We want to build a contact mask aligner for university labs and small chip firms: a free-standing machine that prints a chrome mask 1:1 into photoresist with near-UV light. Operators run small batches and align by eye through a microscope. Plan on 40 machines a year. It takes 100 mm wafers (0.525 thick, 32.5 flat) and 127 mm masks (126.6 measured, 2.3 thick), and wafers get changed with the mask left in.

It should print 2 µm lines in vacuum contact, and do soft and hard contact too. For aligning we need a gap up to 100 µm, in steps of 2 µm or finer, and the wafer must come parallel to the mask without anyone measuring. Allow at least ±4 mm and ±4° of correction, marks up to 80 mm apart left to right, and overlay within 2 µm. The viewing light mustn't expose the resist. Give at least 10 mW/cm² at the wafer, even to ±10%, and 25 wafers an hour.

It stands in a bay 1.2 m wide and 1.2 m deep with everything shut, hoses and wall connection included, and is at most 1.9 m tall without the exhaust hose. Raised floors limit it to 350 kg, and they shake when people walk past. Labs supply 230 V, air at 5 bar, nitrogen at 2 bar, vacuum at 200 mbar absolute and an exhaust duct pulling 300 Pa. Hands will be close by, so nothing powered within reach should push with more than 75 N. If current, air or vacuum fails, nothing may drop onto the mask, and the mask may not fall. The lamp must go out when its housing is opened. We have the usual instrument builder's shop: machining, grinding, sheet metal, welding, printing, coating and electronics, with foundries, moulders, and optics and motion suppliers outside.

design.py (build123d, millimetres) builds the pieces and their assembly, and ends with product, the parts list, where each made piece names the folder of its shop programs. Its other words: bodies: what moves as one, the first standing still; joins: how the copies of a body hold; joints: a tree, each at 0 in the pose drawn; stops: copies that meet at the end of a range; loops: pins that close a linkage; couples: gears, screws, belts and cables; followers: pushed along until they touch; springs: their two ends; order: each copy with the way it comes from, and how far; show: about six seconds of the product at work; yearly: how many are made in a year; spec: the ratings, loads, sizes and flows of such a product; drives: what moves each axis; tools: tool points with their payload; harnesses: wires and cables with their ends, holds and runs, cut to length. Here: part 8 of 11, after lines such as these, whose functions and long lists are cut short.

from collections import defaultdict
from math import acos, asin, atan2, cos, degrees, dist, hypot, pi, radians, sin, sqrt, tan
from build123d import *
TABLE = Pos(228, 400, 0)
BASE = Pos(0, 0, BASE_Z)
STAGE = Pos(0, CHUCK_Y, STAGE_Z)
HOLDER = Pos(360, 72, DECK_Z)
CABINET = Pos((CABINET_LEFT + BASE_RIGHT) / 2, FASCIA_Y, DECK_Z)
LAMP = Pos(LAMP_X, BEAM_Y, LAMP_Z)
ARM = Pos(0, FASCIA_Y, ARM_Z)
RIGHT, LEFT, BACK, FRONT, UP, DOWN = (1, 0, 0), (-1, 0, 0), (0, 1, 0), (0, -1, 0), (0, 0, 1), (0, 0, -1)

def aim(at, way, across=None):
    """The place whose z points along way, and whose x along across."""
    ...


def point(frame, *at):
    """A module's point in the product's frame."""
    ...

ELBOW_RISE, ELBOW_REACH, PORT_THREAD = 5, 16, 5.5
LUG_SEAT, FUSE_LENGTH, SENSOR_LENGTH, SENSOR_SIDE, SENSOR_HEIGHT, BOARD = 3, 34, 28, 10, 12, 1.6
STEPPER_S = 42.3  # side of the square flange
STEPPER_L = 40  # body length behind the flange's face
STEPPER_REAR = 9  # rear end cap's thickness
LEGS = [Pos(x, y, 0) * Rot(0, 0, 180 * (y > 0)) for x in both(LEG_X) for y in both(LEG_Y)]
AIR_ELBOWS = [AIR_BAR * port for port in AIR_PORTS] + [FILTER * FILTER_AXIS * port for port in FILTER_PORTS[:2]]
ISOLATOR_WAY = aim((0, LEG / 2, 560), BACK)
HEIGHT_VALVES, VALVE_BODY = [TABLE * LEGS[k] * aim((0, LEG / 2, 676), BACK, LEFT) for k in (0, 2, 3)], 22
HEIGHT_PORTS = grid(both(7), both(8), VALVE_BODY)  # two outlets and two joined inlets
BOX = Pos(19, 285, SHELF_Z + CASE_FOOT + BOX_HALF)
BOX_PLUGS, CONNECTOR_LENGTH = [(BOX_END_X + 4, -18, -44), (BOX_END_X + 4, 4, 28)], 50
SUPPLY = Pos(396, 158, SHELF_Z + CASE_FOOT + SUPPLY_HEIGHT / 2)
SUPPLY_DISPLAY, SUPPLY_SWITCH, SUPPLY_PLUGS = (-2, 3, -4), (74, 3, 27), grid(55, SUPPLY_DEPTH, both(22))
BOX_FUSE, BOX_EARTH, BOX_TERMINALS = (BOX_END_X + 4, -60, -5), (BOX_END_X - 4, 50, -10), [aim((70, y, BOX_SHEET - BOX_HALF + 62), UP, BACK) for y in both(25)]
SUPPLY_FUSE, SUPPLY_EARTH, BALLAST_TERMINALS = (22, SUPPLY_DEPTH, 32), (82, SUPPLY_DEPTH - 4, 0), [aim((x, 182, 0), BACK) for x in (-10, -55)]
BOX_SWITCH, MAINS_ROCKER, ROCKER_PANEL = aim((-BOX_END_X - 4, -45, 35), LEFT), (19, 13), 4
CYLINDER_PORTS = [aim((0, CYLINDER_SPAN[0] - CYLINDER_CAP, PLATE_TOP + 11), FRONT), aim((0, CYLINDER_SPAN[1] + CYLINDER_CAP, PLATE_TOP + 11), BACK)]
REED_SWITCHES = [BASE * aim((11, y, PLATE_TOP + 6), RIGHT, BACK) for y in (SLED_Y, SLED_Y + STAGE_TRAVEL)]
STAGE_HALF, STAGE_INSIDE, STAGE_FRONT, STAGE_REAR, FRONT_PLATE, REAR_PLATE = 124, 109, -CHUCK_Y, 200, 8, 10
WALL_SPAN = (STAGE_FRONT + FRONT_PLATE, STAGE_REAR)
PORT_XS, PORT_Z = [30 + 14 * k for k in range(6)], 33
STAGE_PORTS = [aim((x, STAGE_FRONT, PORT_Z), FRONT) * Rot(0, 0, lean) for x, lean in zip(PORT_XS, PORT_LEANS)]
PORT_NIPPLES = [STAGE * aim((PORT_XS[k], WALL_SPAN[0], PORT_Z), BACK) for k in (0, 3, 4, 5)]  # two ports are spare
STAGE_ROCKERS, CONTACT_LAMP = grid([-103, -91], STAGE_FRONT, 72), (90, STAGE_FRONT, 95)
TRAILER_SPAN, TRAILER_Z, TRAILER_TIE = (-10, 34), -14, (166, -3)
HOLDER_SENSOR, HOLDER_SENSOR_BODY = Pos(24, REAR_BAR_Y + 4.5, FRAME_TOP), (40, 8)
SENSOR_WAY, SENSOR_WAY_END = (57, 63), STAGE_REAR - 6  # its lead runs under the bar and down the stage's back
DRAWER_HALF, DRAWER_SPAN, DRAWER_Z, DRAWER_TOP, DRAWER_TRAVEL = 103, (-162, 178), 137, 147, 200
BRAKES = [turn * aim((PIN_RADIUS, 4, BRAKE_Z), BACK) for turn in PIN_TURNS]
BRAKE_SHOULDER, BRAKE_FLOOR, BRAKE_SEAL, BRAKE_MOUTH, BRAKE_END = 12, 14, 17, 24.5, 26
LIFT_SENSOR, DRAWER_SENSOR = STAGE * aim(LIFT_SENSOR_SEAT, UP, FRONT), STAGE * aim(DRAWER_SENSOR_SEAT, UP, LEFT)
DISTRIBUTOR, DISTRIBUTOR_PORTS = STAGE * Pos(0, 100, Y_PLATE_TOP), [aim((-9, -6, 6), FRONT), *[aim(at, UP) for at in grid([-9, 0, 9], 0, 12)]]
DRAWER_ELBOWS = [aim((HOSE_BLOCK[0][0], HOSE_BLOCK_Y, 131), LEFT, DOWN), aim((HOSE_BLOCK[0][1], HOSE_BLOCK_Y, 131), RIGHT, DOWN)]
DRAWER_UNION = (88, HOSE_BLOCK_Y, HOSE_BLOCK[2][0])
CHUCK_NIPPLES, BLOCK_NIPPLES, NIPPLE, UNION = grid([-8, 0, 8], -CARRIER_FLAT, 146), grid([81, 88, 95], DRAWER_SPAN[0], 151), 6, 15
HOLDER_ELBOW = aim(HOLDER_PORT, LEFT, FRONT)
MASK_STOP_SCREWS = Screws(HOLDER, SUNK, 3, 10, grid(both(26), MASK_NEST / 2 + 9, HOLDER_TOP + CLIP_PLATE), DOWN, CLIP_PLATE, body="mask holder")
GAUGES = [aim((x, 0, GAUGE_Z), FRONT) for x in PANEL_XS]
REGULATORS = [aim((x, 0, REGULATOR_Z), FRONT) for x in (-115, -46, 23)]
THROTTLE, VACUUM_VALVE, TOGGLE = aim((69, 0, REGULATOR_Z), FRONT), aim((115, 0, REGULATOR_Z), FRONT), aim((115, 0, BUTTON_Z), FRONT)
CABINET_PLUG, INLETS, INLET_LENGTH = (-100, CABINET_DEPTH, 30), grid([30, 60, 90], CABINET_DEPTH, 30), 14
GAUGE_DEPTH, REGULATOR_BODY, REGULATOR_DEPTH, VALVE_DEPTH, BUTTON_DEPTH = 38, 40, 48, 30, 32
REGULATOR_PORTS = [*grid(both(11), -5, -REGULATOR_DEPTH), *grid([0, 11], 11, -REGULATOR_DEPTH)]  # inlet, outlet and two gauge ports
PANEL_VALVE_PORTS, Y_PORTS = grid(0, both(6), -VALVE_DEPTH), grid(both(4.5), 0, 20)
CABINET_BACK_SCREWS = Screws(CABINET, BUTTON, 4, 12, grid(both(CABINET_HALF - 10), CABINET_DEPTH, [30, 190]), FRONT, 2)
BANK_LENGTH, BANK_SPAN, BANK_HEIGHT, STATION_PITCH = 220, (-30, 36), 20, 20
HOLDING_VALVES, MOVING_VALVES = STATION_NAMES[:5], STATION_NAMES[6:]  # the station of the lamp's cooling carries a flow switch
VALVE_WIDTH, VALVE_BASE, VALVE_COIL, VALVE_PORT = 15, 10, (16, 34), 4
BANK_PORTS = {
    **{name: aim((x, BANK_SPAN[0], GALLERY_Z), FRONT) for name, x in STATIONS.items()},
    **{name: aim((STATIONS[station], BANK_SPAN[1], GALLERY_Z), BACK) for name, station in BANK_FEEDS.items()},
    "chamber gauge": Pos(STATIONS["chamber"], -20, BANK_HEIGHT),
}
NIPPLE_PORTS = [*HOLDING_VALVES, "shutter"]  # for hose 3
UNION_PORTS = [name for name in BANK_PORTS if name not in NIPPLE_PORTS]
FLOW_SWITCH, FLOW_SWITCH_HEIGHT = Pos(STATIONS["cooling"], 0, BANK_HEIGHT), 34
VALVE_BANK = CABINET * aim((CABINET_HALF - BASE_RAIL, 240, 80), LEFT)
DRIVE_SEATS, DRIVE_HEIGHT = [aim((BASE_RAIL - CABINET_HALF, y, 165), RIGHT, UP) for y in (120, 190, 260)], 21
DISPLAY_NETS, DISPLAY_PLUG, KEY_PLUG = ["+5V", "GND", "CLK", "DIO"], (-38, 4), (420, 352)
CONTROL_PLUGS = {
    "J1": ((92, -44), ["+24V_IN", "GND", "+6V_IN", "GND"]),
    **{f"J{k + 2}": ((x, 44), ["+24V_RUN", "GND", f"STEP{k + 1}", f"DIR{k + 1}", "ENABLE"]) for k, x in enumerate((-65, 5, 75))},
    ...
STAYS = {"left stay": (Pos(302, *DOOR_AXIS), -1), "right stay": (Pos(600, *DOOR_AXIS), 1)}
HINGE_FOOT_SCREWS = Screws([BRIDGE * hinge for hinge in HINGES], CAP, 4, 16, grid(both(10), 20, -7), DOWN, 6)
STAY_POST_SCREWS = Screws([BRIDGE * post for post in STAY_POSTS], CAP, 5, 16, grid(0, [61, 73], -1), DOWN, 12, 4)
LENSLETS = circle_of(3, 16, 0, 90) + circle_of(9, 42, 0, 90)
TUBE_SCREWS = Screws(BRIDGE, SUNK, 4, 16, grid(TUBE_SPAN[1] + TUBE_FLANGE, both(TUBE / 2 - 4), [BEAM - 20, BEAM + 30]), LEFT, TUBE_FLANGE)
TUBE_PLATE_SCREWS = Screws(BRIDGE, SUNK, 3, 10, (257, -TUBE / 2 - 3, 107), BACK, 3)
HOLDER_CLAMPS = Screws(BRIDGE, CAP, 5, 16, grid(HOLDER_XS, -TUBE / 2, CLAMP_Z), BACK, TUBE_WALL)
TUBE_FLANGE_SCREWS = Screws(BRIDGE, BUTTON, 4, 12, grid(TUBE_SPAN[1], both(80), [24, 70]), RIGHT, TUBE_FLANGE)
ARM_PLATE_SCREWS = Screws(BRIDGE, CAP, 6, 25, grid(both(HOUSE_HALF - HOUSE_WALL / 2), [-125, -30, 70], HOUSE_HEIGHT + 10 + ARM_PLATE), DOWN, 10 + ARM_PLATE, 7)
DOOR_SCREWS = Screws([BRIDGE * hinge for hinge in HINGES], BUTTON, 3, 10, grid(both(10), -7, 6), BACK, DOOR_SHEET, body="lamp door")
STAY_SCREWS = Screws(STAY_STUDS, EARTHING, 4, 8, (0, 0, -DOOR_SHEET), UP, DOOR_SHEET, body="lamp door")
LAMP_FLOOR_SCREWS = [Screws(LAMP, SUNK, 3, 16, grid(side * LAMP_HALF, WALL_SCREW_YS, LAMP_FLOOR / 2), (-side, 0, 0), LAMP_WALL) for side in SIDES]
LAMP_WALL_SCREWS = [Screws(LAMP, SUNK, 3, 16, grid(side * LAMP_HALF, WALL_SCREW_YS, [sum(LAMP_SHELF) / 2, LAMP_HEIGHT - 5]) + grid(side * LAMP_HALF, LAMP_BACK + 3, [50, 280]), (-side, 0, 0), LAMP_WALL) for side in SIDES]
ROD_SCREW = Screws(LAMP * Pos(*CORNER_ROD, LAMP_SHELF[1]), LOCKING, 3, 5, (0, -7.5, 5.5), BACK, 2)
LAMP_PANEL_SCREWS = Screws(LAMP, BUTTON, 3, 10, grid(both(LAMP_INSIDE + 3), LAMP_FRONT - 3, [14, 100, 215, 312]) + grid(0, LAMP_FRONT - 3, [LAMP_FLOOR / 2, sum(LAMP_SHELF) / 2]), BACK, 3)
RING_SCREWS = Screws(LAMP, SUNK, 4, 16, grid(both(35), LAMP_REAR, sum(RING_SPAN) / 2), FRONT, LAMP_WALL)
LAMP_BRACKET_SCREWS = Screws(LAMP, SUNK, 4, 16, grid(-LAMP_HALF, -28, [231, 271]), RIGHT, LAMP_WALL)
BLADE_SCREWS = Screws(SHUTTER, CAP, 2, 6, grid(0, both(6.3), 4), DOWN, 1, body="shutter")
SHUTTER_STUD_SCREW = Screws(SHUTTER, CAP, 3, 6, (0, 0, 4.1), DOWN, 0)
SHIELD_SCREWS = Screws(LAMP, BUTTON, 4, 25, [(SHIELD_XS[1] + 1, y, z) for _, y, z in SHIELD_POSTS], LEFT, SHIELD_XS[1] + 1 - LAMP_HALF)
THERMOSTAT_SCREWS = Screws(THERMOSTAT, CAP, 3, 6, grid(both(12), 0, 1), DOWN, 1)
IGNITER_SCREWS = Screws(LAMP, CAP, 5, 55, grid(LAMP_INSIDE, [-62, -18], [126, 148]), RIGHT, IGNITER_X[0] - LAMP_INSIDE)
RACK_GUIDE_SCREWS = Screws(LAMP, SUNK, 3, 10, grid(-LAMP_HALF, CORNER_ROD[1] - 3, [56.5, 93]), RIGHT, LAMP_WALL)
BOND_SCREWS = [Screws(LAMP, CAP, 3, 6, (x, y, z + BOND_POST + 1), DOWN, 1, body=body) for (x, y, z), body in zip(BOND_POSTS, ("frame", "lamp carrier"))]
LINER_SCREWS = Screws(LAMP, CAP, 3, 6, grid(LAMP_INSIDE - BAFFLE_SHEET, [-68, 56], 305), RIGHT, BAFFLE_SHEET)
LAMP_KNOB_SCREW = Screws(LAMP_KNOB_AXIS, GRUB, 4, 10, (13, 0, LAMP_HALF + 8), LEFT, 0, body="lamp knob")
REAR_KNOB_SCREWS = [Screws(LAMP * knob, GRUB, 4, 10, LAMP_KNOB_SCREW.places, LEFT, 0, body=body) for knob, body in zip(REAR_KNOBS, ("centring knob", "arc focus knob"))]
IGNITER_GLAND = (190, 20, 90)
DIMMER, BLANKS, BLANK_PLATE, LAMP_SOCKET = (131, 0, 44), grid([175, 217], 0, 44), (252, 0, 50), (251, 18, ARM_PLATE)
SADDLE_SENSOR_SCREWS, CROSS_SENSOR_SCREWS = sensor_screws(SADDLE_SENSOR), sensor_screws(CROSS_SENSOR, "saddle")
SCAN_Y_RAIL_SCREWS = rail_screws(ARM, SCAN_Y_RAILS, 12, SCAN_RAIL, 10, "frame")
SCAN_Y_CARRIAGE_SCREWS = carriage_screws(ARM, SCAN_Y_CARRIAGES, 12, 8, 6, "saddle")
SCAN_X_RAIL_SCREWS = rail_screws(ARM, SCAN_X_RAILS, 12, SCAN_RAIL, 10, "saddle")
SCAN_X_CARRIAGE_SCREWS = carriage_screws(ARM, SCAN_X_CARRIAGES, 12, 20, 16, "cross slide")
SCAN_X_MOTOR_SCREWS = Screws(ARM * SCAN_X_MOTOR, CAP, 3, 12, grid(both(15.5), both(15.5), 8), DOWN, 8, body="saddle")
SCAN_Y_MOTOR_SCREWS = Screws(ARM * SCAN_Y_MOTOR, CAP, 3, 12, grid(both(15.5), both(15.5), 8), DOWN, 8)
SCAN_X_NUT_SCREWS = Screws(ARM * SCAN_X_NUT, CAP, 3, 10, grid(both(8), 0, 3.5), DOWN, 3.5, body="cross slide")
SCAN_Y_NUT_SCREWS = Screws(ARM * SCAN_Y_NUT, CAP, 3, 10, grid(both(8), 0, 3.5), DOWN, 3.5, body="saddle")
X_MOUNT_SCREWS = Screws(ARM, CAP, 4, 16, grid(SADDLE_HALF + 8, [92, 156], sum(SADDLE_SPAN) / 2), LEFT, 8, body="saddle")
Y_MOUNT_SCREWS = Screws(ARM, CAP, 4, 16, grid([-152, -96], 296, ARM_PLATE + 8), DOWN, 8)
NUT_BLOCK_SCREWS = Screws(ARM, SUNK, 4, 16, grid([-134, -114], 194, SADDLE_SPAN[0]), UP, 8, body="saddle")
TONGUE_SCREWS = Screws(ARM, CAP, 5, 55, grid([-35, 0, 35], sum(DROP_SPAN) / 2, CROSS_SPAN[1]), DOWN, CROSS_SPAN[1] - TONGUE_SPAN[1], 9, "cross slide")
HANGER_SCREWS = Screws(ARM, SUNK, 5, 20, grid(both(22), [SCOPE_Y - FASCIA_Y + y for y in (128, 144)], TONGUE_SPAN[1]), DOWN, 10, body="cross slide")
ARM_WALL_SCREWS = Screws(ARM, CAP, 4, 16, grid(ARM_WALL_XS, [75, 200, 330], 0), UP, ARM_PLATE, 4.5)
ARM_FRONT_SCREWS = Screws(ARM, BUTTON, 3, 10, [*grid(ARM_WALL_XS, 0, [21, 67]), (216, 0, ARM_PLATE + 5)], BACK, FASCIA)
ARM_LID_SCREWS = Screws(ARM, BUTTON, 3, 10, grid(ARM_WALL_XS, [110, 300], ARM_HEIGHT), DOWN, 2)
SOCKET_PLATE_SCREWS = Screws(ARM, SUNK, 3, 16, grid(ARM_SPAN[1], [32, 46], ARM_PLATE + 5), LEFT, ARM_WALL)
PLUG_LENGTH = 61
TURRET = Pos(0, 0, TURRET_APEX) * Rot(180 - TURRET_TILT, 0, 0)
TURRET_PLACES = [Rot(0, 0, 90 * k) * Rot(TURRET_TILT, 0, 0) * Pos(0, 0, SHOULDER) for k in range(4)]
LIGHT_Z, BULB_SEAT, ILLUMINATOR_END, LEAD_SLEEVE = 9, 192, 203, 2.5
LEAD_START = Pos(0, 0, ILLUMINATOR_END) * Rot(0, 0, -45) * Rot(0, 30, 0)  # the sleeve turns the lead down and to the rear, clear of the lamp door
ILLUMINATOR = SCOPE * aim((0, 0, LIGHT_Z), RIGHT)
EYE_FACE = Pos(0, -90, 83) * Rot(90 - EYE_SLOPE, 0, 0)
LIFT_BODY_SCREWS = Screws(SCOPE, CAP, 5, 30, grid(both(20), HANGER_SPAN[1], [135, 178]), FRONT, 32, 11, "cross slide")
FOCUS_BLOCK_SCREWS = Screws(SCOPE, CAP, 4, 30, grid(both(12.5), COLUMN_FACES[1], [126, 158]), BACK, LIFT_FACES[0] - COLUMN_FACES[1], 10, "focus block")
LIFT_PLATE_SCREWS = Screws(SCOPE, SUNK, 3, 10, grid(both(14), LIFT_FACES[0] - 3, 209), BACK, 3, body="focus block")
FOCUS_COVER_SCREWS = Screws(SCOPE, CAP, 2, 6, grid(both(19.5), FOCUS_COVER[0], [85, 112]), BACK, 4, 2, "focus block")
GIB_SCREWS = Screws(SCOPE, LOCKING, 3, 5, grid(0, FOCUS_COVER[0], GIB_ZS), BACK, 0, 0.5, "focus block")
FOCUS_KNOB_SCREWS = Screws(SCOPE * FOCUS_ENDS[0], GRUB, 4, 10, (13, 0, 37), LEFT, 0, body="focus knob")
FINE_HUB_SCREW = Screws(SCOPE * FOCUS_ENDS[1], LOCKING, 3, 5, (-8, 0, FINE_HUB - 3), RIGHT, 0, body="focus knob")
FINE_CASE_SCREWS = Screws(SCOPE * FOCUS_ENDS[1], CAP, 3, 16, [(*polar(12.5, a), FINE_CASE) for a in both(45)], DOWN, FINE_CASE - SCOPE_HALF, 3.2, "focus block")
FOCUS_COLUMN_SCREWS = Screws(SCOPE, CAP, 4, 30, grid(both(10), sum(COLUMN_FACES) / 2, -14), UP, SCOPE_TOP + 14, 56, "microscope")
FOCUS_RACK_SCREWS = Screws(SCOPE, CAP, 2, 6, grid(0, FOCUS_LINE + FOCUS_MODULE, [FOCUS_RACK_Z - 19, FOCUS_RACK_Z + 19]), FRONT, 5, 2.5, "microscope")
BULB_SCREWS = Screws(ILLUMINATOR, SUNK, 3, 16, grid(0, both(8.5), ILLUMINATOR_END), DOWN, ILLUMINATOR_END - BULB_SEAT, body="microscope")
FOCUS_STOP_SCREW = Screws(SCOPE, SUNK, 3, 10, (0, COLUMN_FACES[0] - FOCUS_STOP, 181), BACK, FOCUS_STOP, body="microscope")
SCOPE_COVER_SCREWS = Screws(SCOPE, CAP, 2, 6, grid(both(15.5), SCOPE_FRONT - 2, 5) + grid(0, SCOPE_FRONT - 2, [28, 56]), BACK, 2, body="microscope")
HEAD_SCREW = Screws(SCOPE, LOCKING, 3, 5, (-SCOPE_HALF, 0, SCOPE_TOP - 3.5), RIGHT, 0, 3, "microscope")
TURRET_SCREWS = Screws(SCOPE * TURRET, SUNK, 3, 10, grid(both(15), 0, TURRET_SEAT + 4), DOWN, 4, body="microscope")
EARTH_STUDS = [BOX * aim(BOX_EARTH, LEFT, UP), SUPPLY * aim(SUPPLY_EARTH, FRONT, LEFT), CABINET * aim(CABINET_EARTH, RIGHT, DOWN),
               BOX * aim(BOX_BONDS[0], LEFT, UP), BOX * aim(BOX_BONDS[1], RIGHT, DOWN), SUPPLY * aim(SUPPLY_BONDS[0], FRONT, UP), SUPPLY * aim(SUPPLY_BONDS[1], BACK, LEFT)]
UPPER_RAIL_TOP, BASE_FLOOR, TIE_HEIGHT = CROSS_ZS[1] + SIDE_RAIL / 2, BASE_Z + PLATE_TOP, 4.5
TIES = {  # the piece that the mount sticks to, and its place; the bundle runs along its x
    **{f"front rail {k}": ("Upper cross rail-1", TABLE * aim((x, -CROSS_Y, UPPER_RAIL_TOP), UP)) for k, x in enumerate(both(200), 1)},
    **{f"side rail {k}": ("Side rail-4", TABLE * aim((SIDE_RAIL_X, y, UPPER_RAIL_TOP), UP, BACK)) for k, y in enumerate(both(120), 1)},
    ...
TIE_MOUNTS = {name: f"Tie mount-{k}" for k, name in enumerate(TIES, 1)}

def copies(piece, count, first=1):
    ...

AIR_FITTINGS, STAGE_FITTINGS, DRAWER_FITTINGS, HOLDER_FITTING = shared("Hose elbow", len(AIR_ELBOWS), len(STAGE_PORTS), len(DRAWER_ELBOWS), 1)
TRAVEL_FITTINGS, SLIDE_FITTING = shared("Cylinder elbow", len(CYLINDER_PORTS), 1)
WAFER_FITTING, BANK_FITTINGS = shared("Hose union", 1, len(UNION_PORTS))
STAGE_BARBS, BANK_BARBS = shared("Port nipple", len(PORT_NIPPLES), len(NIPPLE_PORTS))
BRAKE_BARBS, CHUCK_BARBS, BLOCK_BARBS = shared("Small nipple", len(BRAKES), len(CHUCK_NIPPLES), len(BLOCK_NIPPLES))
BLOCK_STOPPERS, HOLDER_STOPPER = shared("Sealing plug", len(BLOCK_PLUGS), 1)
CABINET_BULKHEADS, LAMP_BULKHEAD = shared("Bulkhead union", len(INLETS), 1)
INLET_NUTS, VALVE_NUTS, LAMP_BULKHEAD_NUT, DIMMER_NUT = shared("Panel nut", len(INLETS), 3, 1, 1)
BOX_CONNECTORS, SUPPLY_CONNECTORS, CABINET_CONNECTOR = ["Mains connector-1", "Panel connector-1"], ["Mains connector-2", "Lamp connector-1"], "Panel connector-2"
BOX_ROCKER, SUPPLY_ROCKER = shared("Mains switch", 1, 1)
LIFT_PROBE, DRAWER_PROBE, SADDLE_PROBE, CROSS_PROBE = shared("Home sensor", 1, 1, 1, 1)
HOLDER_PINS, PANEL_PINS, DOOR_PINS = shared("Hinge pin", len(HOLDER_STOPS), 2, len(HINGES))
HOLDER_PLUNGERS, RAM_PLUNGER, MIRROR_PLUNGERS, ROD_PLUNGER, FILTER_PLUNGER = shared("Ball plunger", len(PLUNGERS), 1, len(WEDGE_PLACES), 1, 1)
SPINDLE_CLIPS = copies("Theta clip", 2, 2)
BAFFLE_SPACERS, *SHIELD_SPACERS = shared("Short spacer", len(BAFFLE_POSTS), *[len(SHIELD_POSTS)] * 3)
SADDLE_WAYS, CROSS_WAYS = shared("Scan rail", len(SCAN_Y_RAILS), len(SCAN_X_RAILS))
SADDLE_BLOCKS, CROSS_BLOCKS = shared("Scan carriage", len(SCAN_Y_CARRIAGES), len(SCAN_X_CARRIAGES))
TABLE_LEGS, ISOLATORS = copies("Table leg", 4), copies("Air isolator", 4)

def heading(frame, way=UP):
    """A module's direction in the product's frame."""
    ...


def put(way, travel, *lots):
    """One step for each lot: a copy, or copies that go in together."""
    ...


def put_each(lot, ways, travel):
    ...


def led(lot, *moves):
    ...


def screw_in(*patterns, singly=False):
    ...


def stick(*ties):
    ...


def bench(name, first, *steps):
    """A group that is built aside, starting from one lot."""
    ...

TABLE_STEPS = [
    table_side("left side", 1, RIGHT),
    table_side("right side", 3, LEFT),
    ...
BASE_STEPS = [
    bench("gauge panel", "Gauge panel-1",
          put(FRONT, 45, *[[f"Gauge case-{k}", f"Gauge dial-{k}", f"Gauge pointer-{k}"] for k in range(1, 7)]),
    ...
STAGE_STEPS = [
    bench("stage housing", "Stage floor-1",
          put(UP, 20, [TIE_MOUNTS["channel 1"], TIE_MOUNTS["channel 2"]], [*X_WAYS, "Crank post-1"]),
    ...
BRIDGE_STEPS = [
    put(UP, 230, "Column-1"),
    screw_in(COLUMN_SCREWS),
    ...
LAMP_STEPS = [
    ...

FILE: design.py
    bench("lamp house", "Left lamp wall-1",
          put(RIGHT, 30, ["Shutter stud-1", "Lamp bracket-1"], "Lamp spindle-1", "Shutter pinion-1", "Shutter blade-1"),
          put(LEFT, 20, ["Fly eye lens-1", "Lamp knob-1"]),
          put(RIGHT, 40, "@lamp holder"),
          put(FRONT, 30, "Fork bolt-1"),
          put(UP, 10, "Bond post-1"),
          screw_in(BLADE_SCREWS, SHUTTER_STUD_SCREW, LAMP_BRACKET_SCREWS, LAMP_KNOB_SCREW, *BOND_SCREWS),
          bench("reflector", "Reflector ring-1", put(UP, 10, "Reflector-1", copies("Reflector clamp", 3), copies("Clip washer", 3, 5), copies("Clip bolt", 3, 5)),
          put(BACK, 10, "Lamp back-1"), screw_in(RING_SCREWS)),
          bench("lead wall", "Right lamp wall-1", put(LEFT, 50, "Lead bush-1", "Wall liner-1"), screw_in(LINER_SCREWS)),
          put(RIGHT, 170, "@reflector", "Lamp shelf-1", "@lead wall"),
          put(BACK, 20, ["Lamp grommet-1", LAMP_BULKHEAD, "Thermostat-1", TIE_MOUNTS["lamp back"]]),
          put(FRONT, 15, LAMP_BULKHEAD_NUT),
          put(BACK, 180, "Centring spindle-1", "Focus rod-1", copies("Lamp knob", 2, 2)),
          put(UP, 90, [*SPINDLE_CLIPS, ROD_PLUNGER]),
          screw_in(*REAR_KNOB_SCREWS),
          put(UP, 230, "Rod block-1", "@lamp roof"),
          put(UP, 250, "Corner rod-1"),
          screw_in(*LAMP_WALL_SCREWS, THERMOSTAT_SCREWS, ROD_SCREW),
          put(RIGHT, 20, *SHIELD_SPACERS[:2], "Inner heat shield-1", SHIELD_SPACERS[2], "Outer heat shield-1"),
          screw_in(SHIELD_SCREWS),
          put(RIGHT, 30, "Lead duct-1", "Igniter-1"),
          led(IGNITER_SCREWS.copies, (-65, 0, 0), (0, -100, 0)),
          put(DOWN, 270, ["Lamp bulb-1", *copies("Lamp cap", 2)], "Anode nut-1")),
    put(BACK, 200, "@lamp house"),
    put(FRONT, 20, "Rack guide-1"),
    screw_in(RACK_GUIDE_SCREWS),
    put(FRONT, 20, "Lamp panel-1"),
    screw_in(*LAMP_FLOOR_SCREWS, LAMP_PANEL_SCREWS),
    *[bench(f"lens {k}", holder, put(RIGHT, 20, lenses)) for k, (holder, lenses) in enumerate([
        ("Single lens holder-1", "Field lens-1"), ("Lens plate-1", copies("Lenslet", len(LENSLETS))),
        ("Lens plate-2", copies("Lenslet", len(LENSLETS), len(LENSLETS) + 1)), ("Single lens holder-2", "Condenser-1")], 1)],
    bench("light tube", "Light tube-1",
          put(RIGHT, 120, "@lens 1", "@lens 2", "@lens 3", "@lens 4", "Tube flange-1"),
          put(FRONT, 10, "Tube plate-1", "Lens scale-1"),
          screw_in(HOLDER_CLAMPS, TUBE_SCREWS, TUBE_PLATE_SCREWS)),
    put(FRONT, 300, "@light tube"),
    screw_in(TUBE_FLANGE_SCREWS),
    bench("lamp door", "Lamp door-1",
          put(BACK, 30, [*copies("Hinge leaf", 2), "Door strike-1"]),
          screw_in(DOOR_SCREWS),
          put(DOWN, 20, copies("Hinge foot", 2)),
          put(RIGHT, 40, DOOR_PINS)),
    put(FRONT, 50, "@lamp door"),
    screw_in(HINGE_FOOT_SCREWS),
    *[bench(name, f"Stay post-{k}", put((side, 0, 0), 10, f"Door stay-{k}", f"Stay pivot-{k}")) + led(f"@{name}", (0, 0, 3), (0, 16, 0), (0, 0, 550))
      + [step for copy in (f"Stay pad-{2 * k - 1}", f"Stay pad-{2 * k}", f"Stay washer-{k}") for step in led(copy, (0, 20, 0), (0, 0, 450))]
      + led(f"Stay stud-{k}", (-15 * side, 0, 0), (0, 20, 0), (0, 0, 450))
      for k, (name, (_, side)) in enumerate(STAYS.items(), 1)],
    screw_in(STAY_POST_SCREWS, STAY_SCREWS),
]
SCOPE_STEPS = [
    bench("arm", "Arm plate-1",
          put(UP, 20, [*SADDLE_WAYS, "Scan stop-1", SADDLE_PROBE]),
          screw_in(SCAN_Y_RAIL_SCREWS, SADDLE_SENSOR_SCREWS),
          put_each(SADDLE_BLOCKS, [FRONT, BACK] * 2, 130),
          stick("arm rear", "arm side 1", "arm side 2"),
          put(UP, 70, [*copies("Arm wall", 2), "Y motor mount-1"], "Socket plate-1"),
          screw_in(ARM_WALL_SCREWS, Y_MOUNT_SCREWS, SOCKET_PLATE_SCREWS),
          put(DOWN, 30, ["Illuminator plug-1", "Plug boot-1"])),
    put(FRONT, 400, "@arm"),
    screw_in(ARM_PLATE_SCREWS),
    bench("saddle", "Saddle-1",
          put(UP, 20, [*CROSS_WAYS, "Scan stop-2", "Nut block-1"]),
          screw_in(SCAN_X_RAIL_SCREWS, NUT_BLOCK_SCREWS),
          put_each(CROSS_BLOCKS, [LEFT, RIGHT] * 2, 130),
          put(UP, 30, "Cross slide-1"),
          put(RIGHT, 160, "X motor mount-1", ["Scan motor-2", "Scan stator-2", "Scan screw-2", "Scan nut-2"]),
          screw_in(SCAN_X_CARRIAGE_SCREWS, X_MOUNT_SCREWS, SCAN_X_MOTOR_SCREWS, SCAN_X_NUT_SCREWS)),
    put(UP, 70, "@saddle"),
    screw_in(SCAN_Y_CARRIAGE_SCREWS),
    put(UP, 50, CROSS_PROBE),
    screw_in(CROSS_SENSOR_SCREWS),
    put(BACK, 210, ["Scan motor-1", "Scan stator-1", "Scan screw-1", "Scan nut-1"]),
    put(FRONT, 50, "Drop block-1", TIE_MOUNTS["drop block"], "Tongue-1"),
    stick("tongue"),
    screw_in(SCAN_Y_MOTOR_SCREWS, SCAN_Y_NUT_SCREWS, TONGUE_SCREWS),
    bench("arm front", "Arm front-1", put(BACK, 25, "Dimmer-1"), put(FRONT, 20, [DIMMER_NUT, *copies("Hole plug", 2), "Blanking plate-1"], "Dimmer knob-1")),
    put(FRONT, 160, "@arm front"),
    put(BACK, 360, "Arm lid-1"),
    screw_in(ARM_FRONT_SCREWS, ARM_LID_SCREWS),
    bench("illuminator", "Illuminator tube-1", put(RIGHT, 40, "Illuminator filter-1", "Collector lens-1", "Illuminator barrel-1"),
          bench("bulb holder", "Bulb sleeve-1", put(LEFT, 100, "Illuminator lamp-1"), screw_in(BULB_SCREWS)), put(RIGHT, 100, "@bulb holder")),
    bench("microscope body", "Microscope body-1",
          put(UP, 10, "Focus column-1"),
          put(BACK, 10, "Focus rack-1"),
          put(FRONT, 40, ["Focus stop-1", "Beam splitter-1"], "Microscope cover-1", "Yellow filter-1"),
          put(UP, 25, FILTER_PLUNGER),
          screw_in(FOCUS_COLUMN_SCREWS, FOCUS_RACK_SCREWS, FOCUS_STOP_SCREW, SCOPE_COVER_SCREWS),
          put(heading(TURRET), 20, ["Turret plate-1", "Turret-1"]),
          put(heading(TURRET), 30, TURRET_SCREWS.copies)),
    bench("microscope", "Hanger-1",
          put(FRONT, 20, ["Air slide body-1", "Air slide table-1"], ["Focus block-1", "Lift plate-1"]),
          screw_in(LIFT_BODY_SCREWS, FOCUS_BLOCK_SCREWS, LIFT_PLATE_SCREWS),
          put_each([SLIDE_FITTING, "Reed switch-3"], [LEFT, RIGHT], 10),
          put(RIGHT, 80, "Focus pinion-1"),
          put_each([*copies("Focus bush", 2), *copies("Friction washer", 2), "Focus knob-1", ["Reducer case-1", "Reducer hub-1", "Fine knob-1"]], [RIGHT, LEFT] * 3, 40),
          screw_in(FINE_CASE_SCREWS),
          put(FRONT, 40, FINE_HUB_SCREW.copies),
          put(FRONT, 70, "@microscope body", "Focus gib-1", "Focus cover-1"),
          screw_in(FOCUS_KNOB_SCREWS, FOCUS_COVER_SCREWS, GIB_SCREWS, singly=True),
          put(UP, 20, "Binocular head-1"),
          screw_in(HEAD_SCREW),
          put(heading(EYE_FACE), 25, copies("Eyepiece", 2)),
          put_each(["Objective 5x-1", "Turret cap-1", "Objective 20x-1", "Objective 10x-1"], [heading(TURRET * place) for place in TURRET_PLACES], 10),
          put(RIGHT, 20, "@illuminator")),
    put(FRONT, 320, "@microscope"),
    screw_in(HANGER_SCREWS),
]
LAST_STEPS = [
    bench("cabinet back", "Cabinet back-1", put(BACK, 20, [CABINET_CONNECTOR, *CABINET_BULKHEADS]), put(FRONT, 20, ["Connector nut-1", *INLET_NUTS])),
    put(BACK, 20, "@cabinet back"),
    screw_in(CABINET_BACK_SCREWS),
    bench("hood", "Hood-1", put_each([*copies("Hood cheek", 2), "Hood spigot-1", "Hose cuff-1"], [FRONT, BACK, LEFT, LEFT], 40)),
    put(UP, 20, "@hood"),
    put_each(["Exhaust hose-1", "Wall flange-1"], [LEFT, BACK], 30),
    bench("mask holder", "Mask holder-1",
          put(UP, 10, [*copies("Nest pin", 4), "Mask stop-1", *copies("Mask clip", 2)]),
          put(UP, 10, copies("Clip washer", 4), copies("Clip bolt", 4)),
          screw_in(MASK_STOP_SCREWS),
          put_each([HOLDER_FITTING, HOLDER_STOPPER], [LEFT, FRONT], 10)),
    put(UP, 20, "@mask holder"),
]
ORDER = sum(TABLE_STEPS + BASE_STEPS + STAGE_STEPS + BRIDGE_STEPS + LAMP_STEPS + SCOPE_STEPS + LAST_STEPS, [])


# ---------------------------------------------------------------- cables and hoses

# Supplies
#   230 V 3 A, wall socket: mains lead, fuse, switch, lamp ballast. 230 V 1 A: mains lead, fuse, switch, control supply.
#   Mains, lamp and control connectors have three sizes of shell, so that no plug enters another's socket.
#   60 V 6 A, lamp ballast: lamp cable, igniter, arc lamp. The lamp house's thermostat, the door switch and the nitrogen
#   flow switch lie in series in the ballast's interlock loop. The lamp cable earths the igniter and the lamp house.
#   24 V 5 A and 6 V 3 A, control supply: control cable, fuses on the control board. The earth goes with it to the cabinet's stud.
#   Air 5 bar: filter regulator, manifold, then the height valves and isolators, and the cabinet's toggle valve and first regulator.
#   That feeds the valves for stage travel, microscope lift and shutter, and by the second regulator that for the pin brakes.
#   A check valve before the microscope's valve keeps it up; throttles at the slide's port set 30 mm/s both ways.
#   Nitrogen 2 bar: third regulator, cooling valve, jet, flow switch, lamp cap; and by a needle valve, the contact regulator
#   (0.05 bar) and the purge valve with its relief valve under the wafer.
#   Vacuum: the valves for mask, wafer and contact chamber; the second needle valve bleeds the chamber.
# Loads and inputs, by the plugs of the control board
#   J2 to J4: the drives of the lift, saddle and cross motors, for 1.3 to 1.7 A but set to 0.5 A. J14: the valves of the three cylinders, 60 mA each.
#   The red button drops the relay that feeds all these: the microscope then rises, the shutter closes, and air stands on both
#   sides of the travel piston, which halts the stage. J5: the valves that hold mask, wafer and levelling; the mask's is open at rest.
#   The cooling valve hangs on the 24 V of J5 and the ground of J12, and so is open while the machine is on.
#   J6: 15 keys. J7: 6 lit buttons. J8: rockers, lift, drawer and mask holder sensors, contact lamp, chuck valve. J9: the travel's reed switches.
#   J10: timer and signal lamps. J11: dimmer, the scan slides' sensors and the microscope's reed switch. J12: flow switch. J15: illuminator, 6 V 2.5 A.


def end(copy, by, frame, way, length):
    """The end of a line, which leaves a fitting that far along way from its datum."""
    return {"on": copy, "by": by, "at": point(frame, *(length * v for v in way)), "out": heading(frame, way)}


def elbow_end(copy, frame):
    return end(copy, "fitting", frame * Pos(0, 0, ELBOW_RISE), RIGHT, ELBOW_REACH)


def outside(at, way):
    return {"by": "open", "at": list(at), "out": list(way)}


def socket(copy, plug, frame, way):
    return {**end(copy, plug, frame, way, 0), "row": heading(frame, RIGHT)}


def port(copy, frame, way=UP, length=0):
    return end(copy, "fitting", frame, way, length)


def tags(copy, by, frame, way, length=0, pitch=4):
    """Single wire ends in a row along the frame's x."""
    return {**end(copy, by, frame, way, length), "row": heading(frame, RIGHT), "pitch": pitch}


def lug(copy, frame, way=RIGHT):
    return {**end(copy, "ring M4", frame, way, 0), "row": heading(frame)}


def earth(k):
    return lug(f"Earth stud-{k}", EARTH_STUDS[k - 1] * Pos(0, 0, LUG_SEAT))


def sensor_lead(copy, frame, length=SENSOR_LENGTH, side=SENSOR_SIDE):
    return tags(copy, "lead", frame * aim((length / 2, 0, side / 2), RIGHT), UP, pitch=1.2)


def reed_lead(k, frame):
    return tags(f"Reed switch-{k}", "lead", frame * aim((12, 0, 2.5), RIGHT), UP, pitch=1.5)


def plugs(*references):
    return {reference: {"board": "Control board-1", "ref": reference, "keyed": "lead length and marker sleeve", "fitted_in_place": True} for reference in references}


def ties(bundles):
    """Holds on the mounts of these names, each for a bundle of that diameter."""
    return {name: {"tie": TIE_MOUNTS[name], "at": point(TIES[name][1], 0, 0, TIE_HEIGHT + d / 2), "along": heading(TIES[name][1], RIGHT)} for name, d in bundles.items()}


def breakout(frame, at, along):
    return {"at": point(frame, *at), "along": list(along)}


def run(frame, *stations):
    """Ends, holds, free lengths, and points in a module's frame."""
    return [point(frame, *station) if isinstance(station, tuple) else station for station in stations]


def tied(stations):
    return {"via": stations, "cover": "ties"}


def wired(reference, *targets, size, amps):
    """Single wires from a plug of the control board, pin by pin."""
    colours = {"+24V_IN": "red", "+24V_RUN": "red", "+6V_IN": "orange", "GND": "blue"}
    return [[net, f"{reference}.{k}", target, f"{size} {colours.get(net, 'white')}", amps] for k, (net, target) in enumerate(zip(CONTROL_PLUGS[reference][1], targets), 1)]


JACKETS = {2: 2.7, 3: 2.9, 4: 3.7, 7: 4.7, 8: 4.9, 14: 6.1}  # across, by the count of cores
CORE_COLOURS = ["white", "brown", "green", "yellow", "grey", "pink", "blue", "red", "black", "violet", "grey-pink", "red-blue", "white-green", "brown-green"]  # DIN 47100


def multicore(reference, finish, ways=None, start=None):
    """A cable for these ways of a plug of the control board, or for all. It starts at the plug, or at a splice that has the plug's ways."""
    nets = CONTROL_PLUGS[reference][1]
    cores = [[nets[way - 1], str(way), str(k + 1), CORE_COLOURS[k], 0.1] for k, way in enumerate(ways or range(1, len(nets) + 1))]
    return between({"kind": f"grey {len(cores)}x0.14 flex cable", "d": JACKETS[len(cores)], "cores": cores}, start or reference, finish)


def spliced(reference, branches):
    """A trunk cable from a plug to a splice, where each unit's own lead is joined to it core by core, each joint in a sleeve of its own."""
    return [multicore(reference, "splice", sorted(set().union(*branches.values()))), *[multicore(reference, name, ways, "splice") for name, ways in branches.items()]]


def splice(frame, at, along, body="frame"):
    return {"by": "splice", "body": body, **breakout(frame, at, along)}


def pins(name, count):
    return [f"{name}.{k + 1}" for k in range(count)]


def bank_end(name):
    fittings, names, length = (BANK_BARBS, NIPPLE_PORTS, NIPPLE) if name in NIPPLE_PORTS else (BANK_FITTINGS, UNION_PORTS, UNION)
    return port(fittings[names.index(name)], VALVE_BANK * BANK_PORTS[name], UP, length)


def between(kind, start, finish):
    return {**kind, "from": start, "to": finish}


def line(name, kind, start, finish, length, *route):
    return {"name": name, "ends": {"a": start, "b": finish}, "runs": [["a", length, *route, "b"]], "cables": [between(kind, "a", "b")]}


def motor_cable(axis, amps):
    phases = zip(["A+", "A-", "B+", "B-"], "1234", "1346", ["black", "green", "red", "blue"])
    return {"kind": "4x0.22 flex cable", "d": 4.6, "cores": [[f"{axis} {phase}", *rest, amps] for phase, *rest in phases]}


def hose(colour, d):
    return {"kind": f"{colour} PU hose {d}x{d - 1.5}", "d": d}


AMBER_HOSE, CHUCK_HOSE, BLUE_HOSE, GREY_HOSE = hose("yellow", 4), hose("yellow", 3), hose("blue", 4), hose("grey", 4)
MAINS_LEAD = {"kind": "black mains cable 3x1", "d": 7, "amps": 3}
DRIVE_ENDS = [socket(f"Stepper drive-{k + 1}", "pluggable 3.81 4", CABINET * seat * Pos(0, 0, DRIVE_HEIGHT), UP) | {"keyed": "coding pins"} for k, seat in enumerate(DRIVE_SEATS)]
MOTOR_SOCKET = Pos(0, -STEPPER_S / 2, 0.6 * STEPPER_REAR - STEPPER_L)
STAGE_ENDS = [elbow_end(copy, STAGE * at) for copy, at in zip(STAGE_FITTINGS, STAGE_PORTS)]
AIR_ENDS = [elbow_end(copy, TABLE * at) for copy, at in zip(AIR_FITTINGS, AIR_ELBOWS)]
BOX_ENDS = [end(BOX_CONNECTORS[k], "lead", BOX * Pos(*at), RIGHT, CONNECTOR_LENGTH) for k, at in enumerate(BOX_PLUGS)]
SUPPLY_ENDS = [end(SUPPLY_CONNECTORS[k], "lead", SUPPLY * Pos(*at), BACK, CONNECTOR_LENGTH) for k, at in enumerate(SUPPLY_PLUGS)]
FLOW_ENDS = [tags("Flow switch-1", "screw", VALVE_BANK * FLOW_SWITCH * Pos(0, 0, FLOW_SWITCH_HEIGHT - 4), way, VALVE_COIL[0] / 2, 3.5) for way in (FRONT, BACK)]

OUTSIDE_LINES = [
    line("Illuminator lead", {"kind": "white flex cable 2x0.5", "d": 5, "amps": 2.5}, end("Plug boot-1", "lead", ARM * Pos(*LAMP_SOCKET), DOWN, PLUG_LENGTH),
         end("Illuminator lamp-1", "lead", ILLUMINATOR * LEAD_START, UP, LEAD_SLEEVE) | {"fitted_in_place": True}, 402, (251, 400, 1190), (251, 350, 1115), (250, 240, 1088), (238, 160, 1098)),
    line("Mask hose", AMBER_HOSE, STAGE_ENDS[0], elbow_end(HOLDER_FITTING, HOLDER * HOLDER_ELBOW), 610,
         (58, -30, 919), (86, -60, 875), (132, -70, 801), (174, -50, 758), (150, -55, 705), (135, -75, 730), (180, -85, 790), (215, -80, 845)),
    line("Chamber hose", AMBER_HOSE, elbow_end(DRAWER_FITTINGS[0], STAGE * DRAWER_ELBOWS[0]), STAGE_ENDS[3], 320, (73, -30, 890), (100, -45, 838), (138, -38, 880), (115, -20, 912)),
    line("Wafer hose", AMBER_HOSE, end(WAFER_FITTING, "fitting", STAGE * Pos(*DRAWER_UNION), DOWN, UNION), STAGE_ENDS[5], 305, (86, -30, 880), (112, -50, 838), (166, -30, 862)),
    line("Nitrogen hose", AMBER_HOSE, elbow_end(DRAWER_FITTINGS[1], STAGE * DRAWER_ELBOWS[1]), STAGE_ENDS[4], 330, (107, -30, 890), (128, -34, 836), (158, -26, 878), (132, -12, 912)),
    *[line(f"Chuck tube {k + 1}", CHUCK_HOSE, end(CHUCK_BARBS[k], "fitting", STAGE * Pos(*start), FRONT, NIPPLE), end(BLOCK_BARBS[k], "fitting", STAGE * Pos(*finish), BACK, NIPPLE), 131 - 3 * k,
           point(STAGE, 44, -130 + 5 * k, start[2])) for k, (start, finish) in enumerate(zip(CHUCK_NIPPLES, BLOCK_NIPPLES))],
    line("Lamp cable", {"kind": "grey cable 5x1.5", "d": 10, "amps": 6}, end("Igniter-1", "lead", LAMP * Pos(*IGNITER_GLAND), DOWN, 0), SUPPLY_ENDS[1], 1150,
         (625, 640, 1185), (640, 660, 1060), (665, 675, 930), (722, 620, 790), (720, 560, 600), (560, 560, 460)),
    line("Lamp mains lead", MAINS_LEAD, SUPPLY_ENDS[0], outside((545, 130, 10), UP), 900, (510, 540, 365), (575, 400, 361), (545, 220, 362), (540, 150, 280)),
    line("Box mains lead", MAINS_LEAD, BOX_ENDS[0], outside((265, 680, 10), UP), 760, (265, 340, 365), (265, 590, 362), (265, 660, 280)),
    line("Control cable", {"kind": "black cable 7x0.75", "d": 8, "amps": 5}, BOX_ENDS[1], end(CABINET_CONNECTOR, "lead", CABINET * Pos(*CABINET_PLUG), BACK, CONNECTOR_LENGTH), 1030,
         (268, 350, 455), (275, 620, 450), (330, 860, 640), (347, 915, 820)),
    line("Air inlet hose", BLUE_HOSE, AIR_ENDS[4], outside((-20, 160, 10), UP), 550, (-78, 165, 420), (-55, 165, 290)),
    line("Filter hose", GREY_HOSE, AIR_ENDS[3], AIR_ENDS[0], 90),
    line("Cabinet air hose", GREY_HOSE, AIR_ENDS[2], end("Bulkhead union-1", "fitting", CABINET * Pos(*INLETS[0]), BACK, INLET_LENGTH), 1445,
         (11, 70, 600), (190, 90, 655), (330, 215, 666), (440, 585, 664), (477, 850, 720), (477, 870, 850)),
]

HEIGHT_ENDS = [[port(f"Height valve-{k}", valve * Pos(*at)) for at in HEIGHT_PORTS] for k, valve in enumerate(HEIGHT_VALVES, 1)]
ISOLATOR_ENDS = [port(copy, TABLE * leg * Pos(0, 0, ISOLATOR_WAY.position.Z), BACK, 16) for copy, leg in zip(ISOLATORS, LEGS)]


def rail_hose(side, start, finish, *route):
    """A hose that is tied twice to the top of one of the table's rails."""
    holds = dict(zip(("first", "second"), ties({f"{side} rail {k}": 4 for k in (1, 2)}).values()))
    return {"name": f"{side.title()} table hose", "ends": {"a": start, "b": finish}, "holds": holds, "runs": [run(TABLE, "a", *route, "b")], "cables": [between(BLUE_HOSE, "a", "b")]}


TABLE_LINES = [entry | {"after": "Air isolator-1"} for entry in [
    line("Height valve feed", BLUE_HOSE, AIR_ENDS[1], HEIGHT_ENDS[0][1], 370, (-119, 75, 470), (-125, 95, 560), (-130, 105, 660), (-165, 135, 690)),
    rail_hose("front", HEIGHT_ENDS[0][3], HEIGHT_ENDS[1][3], 325, (-400, -215, 675), "first", 405, "second", 310, (390, -215, 675)),
    rail_hose("side", HEIGHT_ENDS[1][1], HEIGHT_ENDS[2][3], 205, "first", 242, "second", 205),
    rail_hose("rear", HEIGHT_ENDS[2][0], ISOLATOR_ENDS[1], 230, (390, 215, 665), "first", 432, "second", 420, (-290, 220, 640), (-360, 250, 570), (-424, 305, 560)),
    *[line(f"Isolator hose {k + 1}", BLUE_HOSE, HEIGHT_ENDS[k][1 - side], ISOLATOR_ENDS[leg], 215, *run(TABLE * LEGS[leg], (15 * side, 105, 645), (15 * side, 100, 580), (0, 62, 560)))
      for k, (leg, side) in enumerate([(0, -1), (2, 1), (3, -1)])],
]]

LIVE, NEUTRAL, EARTH = "0.75 mm2 brown", "0.75 mm2 blue", "0.75 mm2 green-yellow"
SHELF_LINES = [
    {"name": "Box wiring", "after": "Earth stud-1",
     "ends": {**{name: tags(BOX_CONNECTORS[k], "solder", BOX * aim(BOX_PLUGS[k], LEFT), UP, 8, 3) for k, name in enumerate(["inlet", "outlet"])},
              **{name: tags("Control supply-1", "ferrule", BOX * at, UP, pitch=8) for name, at in zip(["mains", "output"], BOX_TERMINALS)},
              "fuse": tags("Mains fuse-1", "solder", BOX * aim(BOX_FUSE, LEFT), UP, FUSE_LENGTH, 6), "stud": earth(1), "bond": earth(4), "front": earth(5),
              "switch": tags(BOX_ROCKER, "spade 4.8", BOX * BOX_SWITCH, DOWN, 17, 8)},
     "holds": {"a": breakout(BOX, (112, -28, 28), BACK), "b": breakout(BOX, (108, 25, 36), BACK), **ties({"box": 4})},
     "runs": [run(BOX, "inlet", 110, (122, -25, -30), (120, -48, 12), "a", 60, "b", 90, (85, 50, 30), "output"), run(BOX, "fuse", 75, (95, -60, 10), "a"), run(BOX, "mains", 90, (85, -48, 28), "a"),
              run(BOX, "b", 70, (132, 50, 30), "stud"), run(BOX, "outlet", 45, "b"), run(BOX, "a", 175, (100, -55, 20), (40, -55, -5), "box", 125, "switch"),
              run(BOX, "b", 85, (125, 62, 36), "bond"), run(BOX, "box", 150, (-110, -15, -5), "front")],
     "wires": [["L", "inlet.1", "fuse.1", LIVE, 1], ["L fused", "fuse.2", "switch.1", LIVE, 1], ["L switched", "switch.2", "mains.1", LIVE, 1], ["N", "inlet.2", "mains.2", NEUTRAL, 1],
               ["PE", "inlet.3", "stud.1", EARTH], ["PE", "stud.1", "mains.3", EARTH], ["PE", "bond.1", "outlet.5", EARTH], ["PE", "bond.1", "front.1", EARTH],
               *[[net, f"output.{k}", f"outlet.{k}", f"0.75 mm2 {colour}", amps] for k, net, colour, amps in zip("1234", CONTROL_PLUGS["J1"][1], ["red", "black", "orange", "black"], [5, 5, 3, 3])]]},
    {"name": "Lamp supply wiring", "after": "Earth stud-2",
     "ends": {**{name: tags(SUPPLY_CONNECTORS[k], "solder", SUPPLY * Pos(*SUPPLY_PLUGS[k]), FRONT, 8, 3.5) for k, name in enumerate(["inlet", "outlet"])},
              **{name: tags("Lamp ballast-1", "ferrule", SUPPLY * at, UP, pitch=8) for name, at in zip(["mains", "output"], BALLAST_TERMINALS)},
              "fuse": tags("Mains fuse-2", "solder", SUPPLY * Pos(*SUPPLY_FUSE), FRONT, FUSE_LENGTH, 6), "stud": earth(2), "bond": earth(6), "front": earth(7),
              "switch": tags(SUPPLY_ROCKER, "spade 4.8", SUPPLY * Pos(*SUPPLY_SWITCH), BACK, 13, 8)},
     "holds": {"a": breakout(SUPPLY, (38, 214, 0), RIGHT), **ties({"ballast": 4})},
     "runs": [run(SUPPLY, "inlet", 75, (60, 230, -14), "a", 70, (0, 212, 0), "mains"), run(SUPPLY, "outlet", 75, (60, 230, 14), "a", 125, (-35, 222, 0), "output"), run(SUPPLY, "a", 65, (14, 216, 16), "fuse"),
              run(SUPPLY, "stud", 80, (58, 250, 0), (62, 228, 0), "a"), run(SUPPLY, "a", 130, (70, 195, 25), (69, 165, 37), "ballast", 100, (74, 55, 36), "switch"),
              run(SUPPLY, "bond", 90, (18, 250, 2), (14, 225, 0), "a"), run(SUPPLY, "ballast", 145, (50, 65, 38), (10, 35, 36), "front")],
     "wires": [["L", "inlet.1", "fuse.1", LIVE, 3], ["L fused", "fuse.2", "switch.1", LIVE, 3], ["L switched", "switch.2", "mains.1", LIVE, 3], ["N", "inlet.2", "mains.2", NEUTRAL, 3],
               ["PE", "inlet.3", "stud.1", EARTH], ["PE", "stud.1", "mains.3", EARTH], ["PE", "bond.1", "outlet.5", EARTH], ["PE", "bond.1", "front.1", EARTH],
               ["anode", "output.1", "outlet.1", "1.5 mm2 red", 6], ["cathode", "output.2", "outlet.2", "1.5 mm2 black", 6],
               ["loop out", "output.3", "outlet.3", "AWG22 white", 0.1], ["loop back", "output.4", "outlet.4", "AWG22 white", 0.1]]},
    {"name": "Display lead", "after": "Earth stud-2",
     "ends": {"board": {"board": "Display board-1", "ref": "J1"}, "ballast": socket("Lamp ballast-1", "JST XH 4", SUPPLY * Pos(20, 60, -25), FRONT)},
     "runs": [["board", 85, "ballast"]], "wires": [[net, f"board.{k}", f"ballast.{k}", "AWG26 white", 0.2] for k, net in enumerate(DISPLAY_NETS, 1)]},
]

THIN_HOSE, STAGE_PORT_NAMES, BRAKE_NAMES = hose("blue", 3), ["mask", "chamber", "nitrogen", "wafer"], ["brake 1", "brake 2", "brake 3"]
STAGE_VALVES = dict(zip([f"{name} valve" for name in HOLDING_VALVES], ["mask", "vacuum in", "chamber", "nitrogen", "distributor"]))
BASE_LINES = [
    {"name": "Travel lines", "after": "@base",
     "ends": {"out": bank_end("out"), "back": bank_end("back"), **plugs("J9"), **{name: elbow_end(f"Cylinder elbow-{k + 1}", BASE * CYLINDER_PORTS[k]) for k, name in enumerate(["front", "rear"])},
              **{f"reed {k}": reed_lead(k, at) for k, at in enumerate(REED_SWITCHES, 1)}},
     "holds": ties({"trough 1": 4, "trough 2": 6, "trough 3": 6, "trough 4": 6, "trough 5": 8.2, "cabinet rear": 8.2}),
     "runs": [["front", 84, "trough 1", 131, "trough 2", 151, "trough 3", 151, "trough 4", 166, "trough 5"],
              tied(["trough 5", 405, (75, 789, 811), (143, 786, 812), (288, 757, 812), "cabinet rear"]), ["cabinet rear", 400, (490, 745, 880), (510, 715, 1005), (560, 704, 1038), "out"],
              ["rear", 59, "trough 5"], ["cabinet rear", 400, (490, 757, 880), (510, 735, 1005), (560, 724, 1038), "back"],
              ["reed 1", 110, "trough 2"], ["reed 2", 135, (30, 665, 805), "trough 5"], ["cabinet rear", 230, (430, 725, 820), (380, 650, 860), "J9"]],
     "cables": [multicore("J9", "reed 1", (1, 2)), multicore("J9", "reed 2", (3, 4)), between(GREY_HOSE, "out", "front"), between(GREY_HOSE, "back", "rear")]},
    {"name": "Keypad lead", "after": "@base", "ends": {**plugs("J6"), "keys": {"board": "Key board-1", "ref": "J1", "after": "@keypad"}},
     "runs": [["keys", 245, (410, 400, 815), (370, 490, 850), "J6"]], "cables": [multicore("J6", "keys")]},
    {"name": "Stage lines", "after": "@stage front",
     "ends": {"drive": DRIVE_ENDS[0] | {"fitted_in_place": True}, **plugs("J8"), **dict(zip(STAGE_VALVES, map(bank_end, HOLDING_VALVES))),
              "motor": end("Lift motor-1", "lead", STAGE * Pos(0, 10, 8.5), LEFT, STEPPER_S / 2), "splice": splice(STAGE, (-46, -122, 26), (0.4, -0.55, 0.75), "stage"),
              "holder": sensor_lead("Holder sensor-1", STAGE * HOLDER_SENSOR, *HOLDER_SENSOR_BODY) | {"after": "@mask frame"},
              **{name: port(STAGE_BARBS[k], PORT_NIPPLES[k], UP, NIPPLE) for k, name in enumerate(STAGE_PORT_NAMES)},
              **{name: port("Chuck valve-1", STAGE * Pos(x, WALL_SPAN[0] + 9, 104), DOWN) for name, x in (("vacuum in", -48), ("vacuum out", -38))},
              "coil": tags("Chuck valve-1", "lead", STAGE * Pos(-26, WALL_SPAN[0] + 9, 104), DOWN, pitch=1.5),
              "lamp": tags("Contact lamp-1", "lead", STAGE * Pos(*CONTACT_LAMP) * aim((-18, FRONT_PLATE + 3, 0), LEFT, UP), UP, pitch=1.5),
              **{f"rocker {k}": tags(f"Stage rocker-{k}", "solder", STAGE * Pos(*at) * Pos(0, FRONT_PLATE + 6, 5.5), UP, pitch=3) for k, at in enumerate(STAGE_ROCKERS, 1)},
              "lift": sensor_lead(LIFT_PROBE, LIFT_SENSOR), "drawer": sensor_lead(DRAWER_PROBE, DRAWER_SENSOR),
              **{name: port("Brake distributor-1", DISTRIBUTOR * at) for name, at in zip(["distributor", "outlet 1", "outlet 3", "outlet 2"], DISTRIBUTOR_PORTS)},
              **{name: port(BRAKE_BARBS[k], STAGE * BRAKES[k], UP, BRAKE_END + NIPPLE) for k, name in enumerate(BRAKE_NAMES)}},
     "holds": {"arm": {"tie": "Trailing arm-1", "at": point(STAGE, *TRAILER_TIE, TRAILER_Z + 9), "along": BACK}, "fork": breakout(CABINET, (-95, 88, -45), RIGHT),
               "groove": {"by": "glue", "on": "Stage back-1", "at": point(STAGE, sum(SENSOR_WAY) / 2, SENSOR_WAY_END - 1.5, DRAWER_Z), "along": UP, "after": "@mask frame"},
               **ties({"channel 1": 11.4, "channel 2": 11.4, "stage right 1": 3, "stage right 2": 3, "stage back": 3}),
               **ties({"trailing": 12, "well": 12, "stage side": 10, "stage floor": 10, "stage ports": 7.2, "stage front": 10.2, "slide front": 5, "slide rear": 5, "cheek": 3})},
     "runs": [["well", 110, (135, 176, 840), "arm", 455, (180, 95, 825), (215, 78, 815), (263, 130, 809), "trailing", 160, (275, 470, 818), "fork"],
              run(CABINET, "fork", 280, (-50, 110, 20), (-60, 120, 130), "drive"), run(CABINET, "fork", 120, (-70, 95, -15), "J8"),
              *[run(CABINET, "fork", 425 + 7 * k, (20, 100 + 8 * k, -10), (60, 120 + STATION_PITCH * k, 125), (112, 130 + STATION_PITCH * k, 160), name) for k, name in enumerate(STAGE_VALVES, 1)],
              run(STAGE, "well", 107, (50, 4, -4), (40, -30, -3), "channel 1", 40.5, "channel 2", 84, (-75, -43, 0), (-95, -50, 8), "stage side", 59, "stage floor", 75, "stage ports"),
              run(STAGE, "motor", 135, (-52, 8, 7), (-70, -18, 7), (-58, -42, 3), "channel 2"),
              run(STAGE, "well", 88, (57, 21, -6), (64, 30, -6), (88, 31, 3), "stage right 1", 96, "stage right 2", 95, (85, 178, 12), (62, 184, 40), "stage back", 73.5, "groove",
                  88, (60, 191, 175), (60, 175, 182), (57, 162, 183), "holder"),
              *[run(STAGE, "stage ports", length, (PORT_XS[k] - 10, -106, 24), name) for k, length, name in zip((0, 3, 4, 5), (58, 96, 110, 124), STAGE_PORT_NAMES)],
              ["stage floor", 35, "splice", 30, "stage front", 55, "vacuum in"], ["stage front", 54, "vacuum out"], ["stage front", 60, "coil"],
              run(STAGE, "stage front", 140, (-20, -138, 80), "lamp"), run(STAGE, "stage front", 110, (-60, -137, 92), (-92, -137, 98), "rocker 1"), run(STAGE, "stage front", 85, (-58, -137, 86), (-80, -137, 93), "rocker 2"),
              run(STAGE, "stage front", 120, (-32, -118, 92), (-22, -92, 99), (-5, -78, 94), "lift"),
              run(STAGE, "stage front", 125, (-52, -128, 86), (-72, -105, 80), "slide front", 97, "slide rear", 110, (-60, 66, 60), (-25, 70, 58), "distributor"),
              run(STAGE, "slide rear", 112, (-80, 62, 92), "cheek", 83, (-77, 158, 117), "drawer"), run(STAGE, "outlet 1", 150, (-30, 88, 100), (-66, 55, 114), "brake 1"),
              run(STAGE, "outlet 2", 300, (40, 85, 98), (74, 20, 104), (55, -52, 110), (12, -70, 116), "brake 2"), run(STAGE, "outlet 3", 150, (20, 88, 105), (55, 50, 116), "brake 3")],
     "cables": [multicore("J8", "holder", (1, 2, 9)),
                *spliced("J8", {"rocker 1": (3, 2), "rocker 2": (4, 2), "lift": (1, 2, 5), "drawer": (1, 2, 6), "lamp": (1, 7), "coil": (1, 8)}),
                between(motor_cable("lift", 1.3), "drive", "motor"), between(THIN_HOSE, "vacuum out", "wafer"), *[between(THIN_HOSE, *pair) for pair in STAGE_VALVES.items()],
                *[between(THIN_HOSE, f"outlet {k}", name) for k, name in enumerate(BRAKE_NAMES, 1)]]},
]

GAUGE_ENDS = [port(f"Gauge case-{k}", CABINET * at, DOWN, GAUGE_DEPTH) for k, at in enumerate(GAUGES, 1)]
REGULATOR_ENDS = [[port(f"Regulator-{k}", CABINET * unit * Pos(*at), DOWN) for at in REGULATOR_PORTS] for k, unit in enumerate(REGULATORS, 1)]
TOGGLE_ENDS = [port("Toggle valve-1", CABINET * TOGGLE * Pos(*at), DOWN) for at in PANEL_VALVE_PORTS]
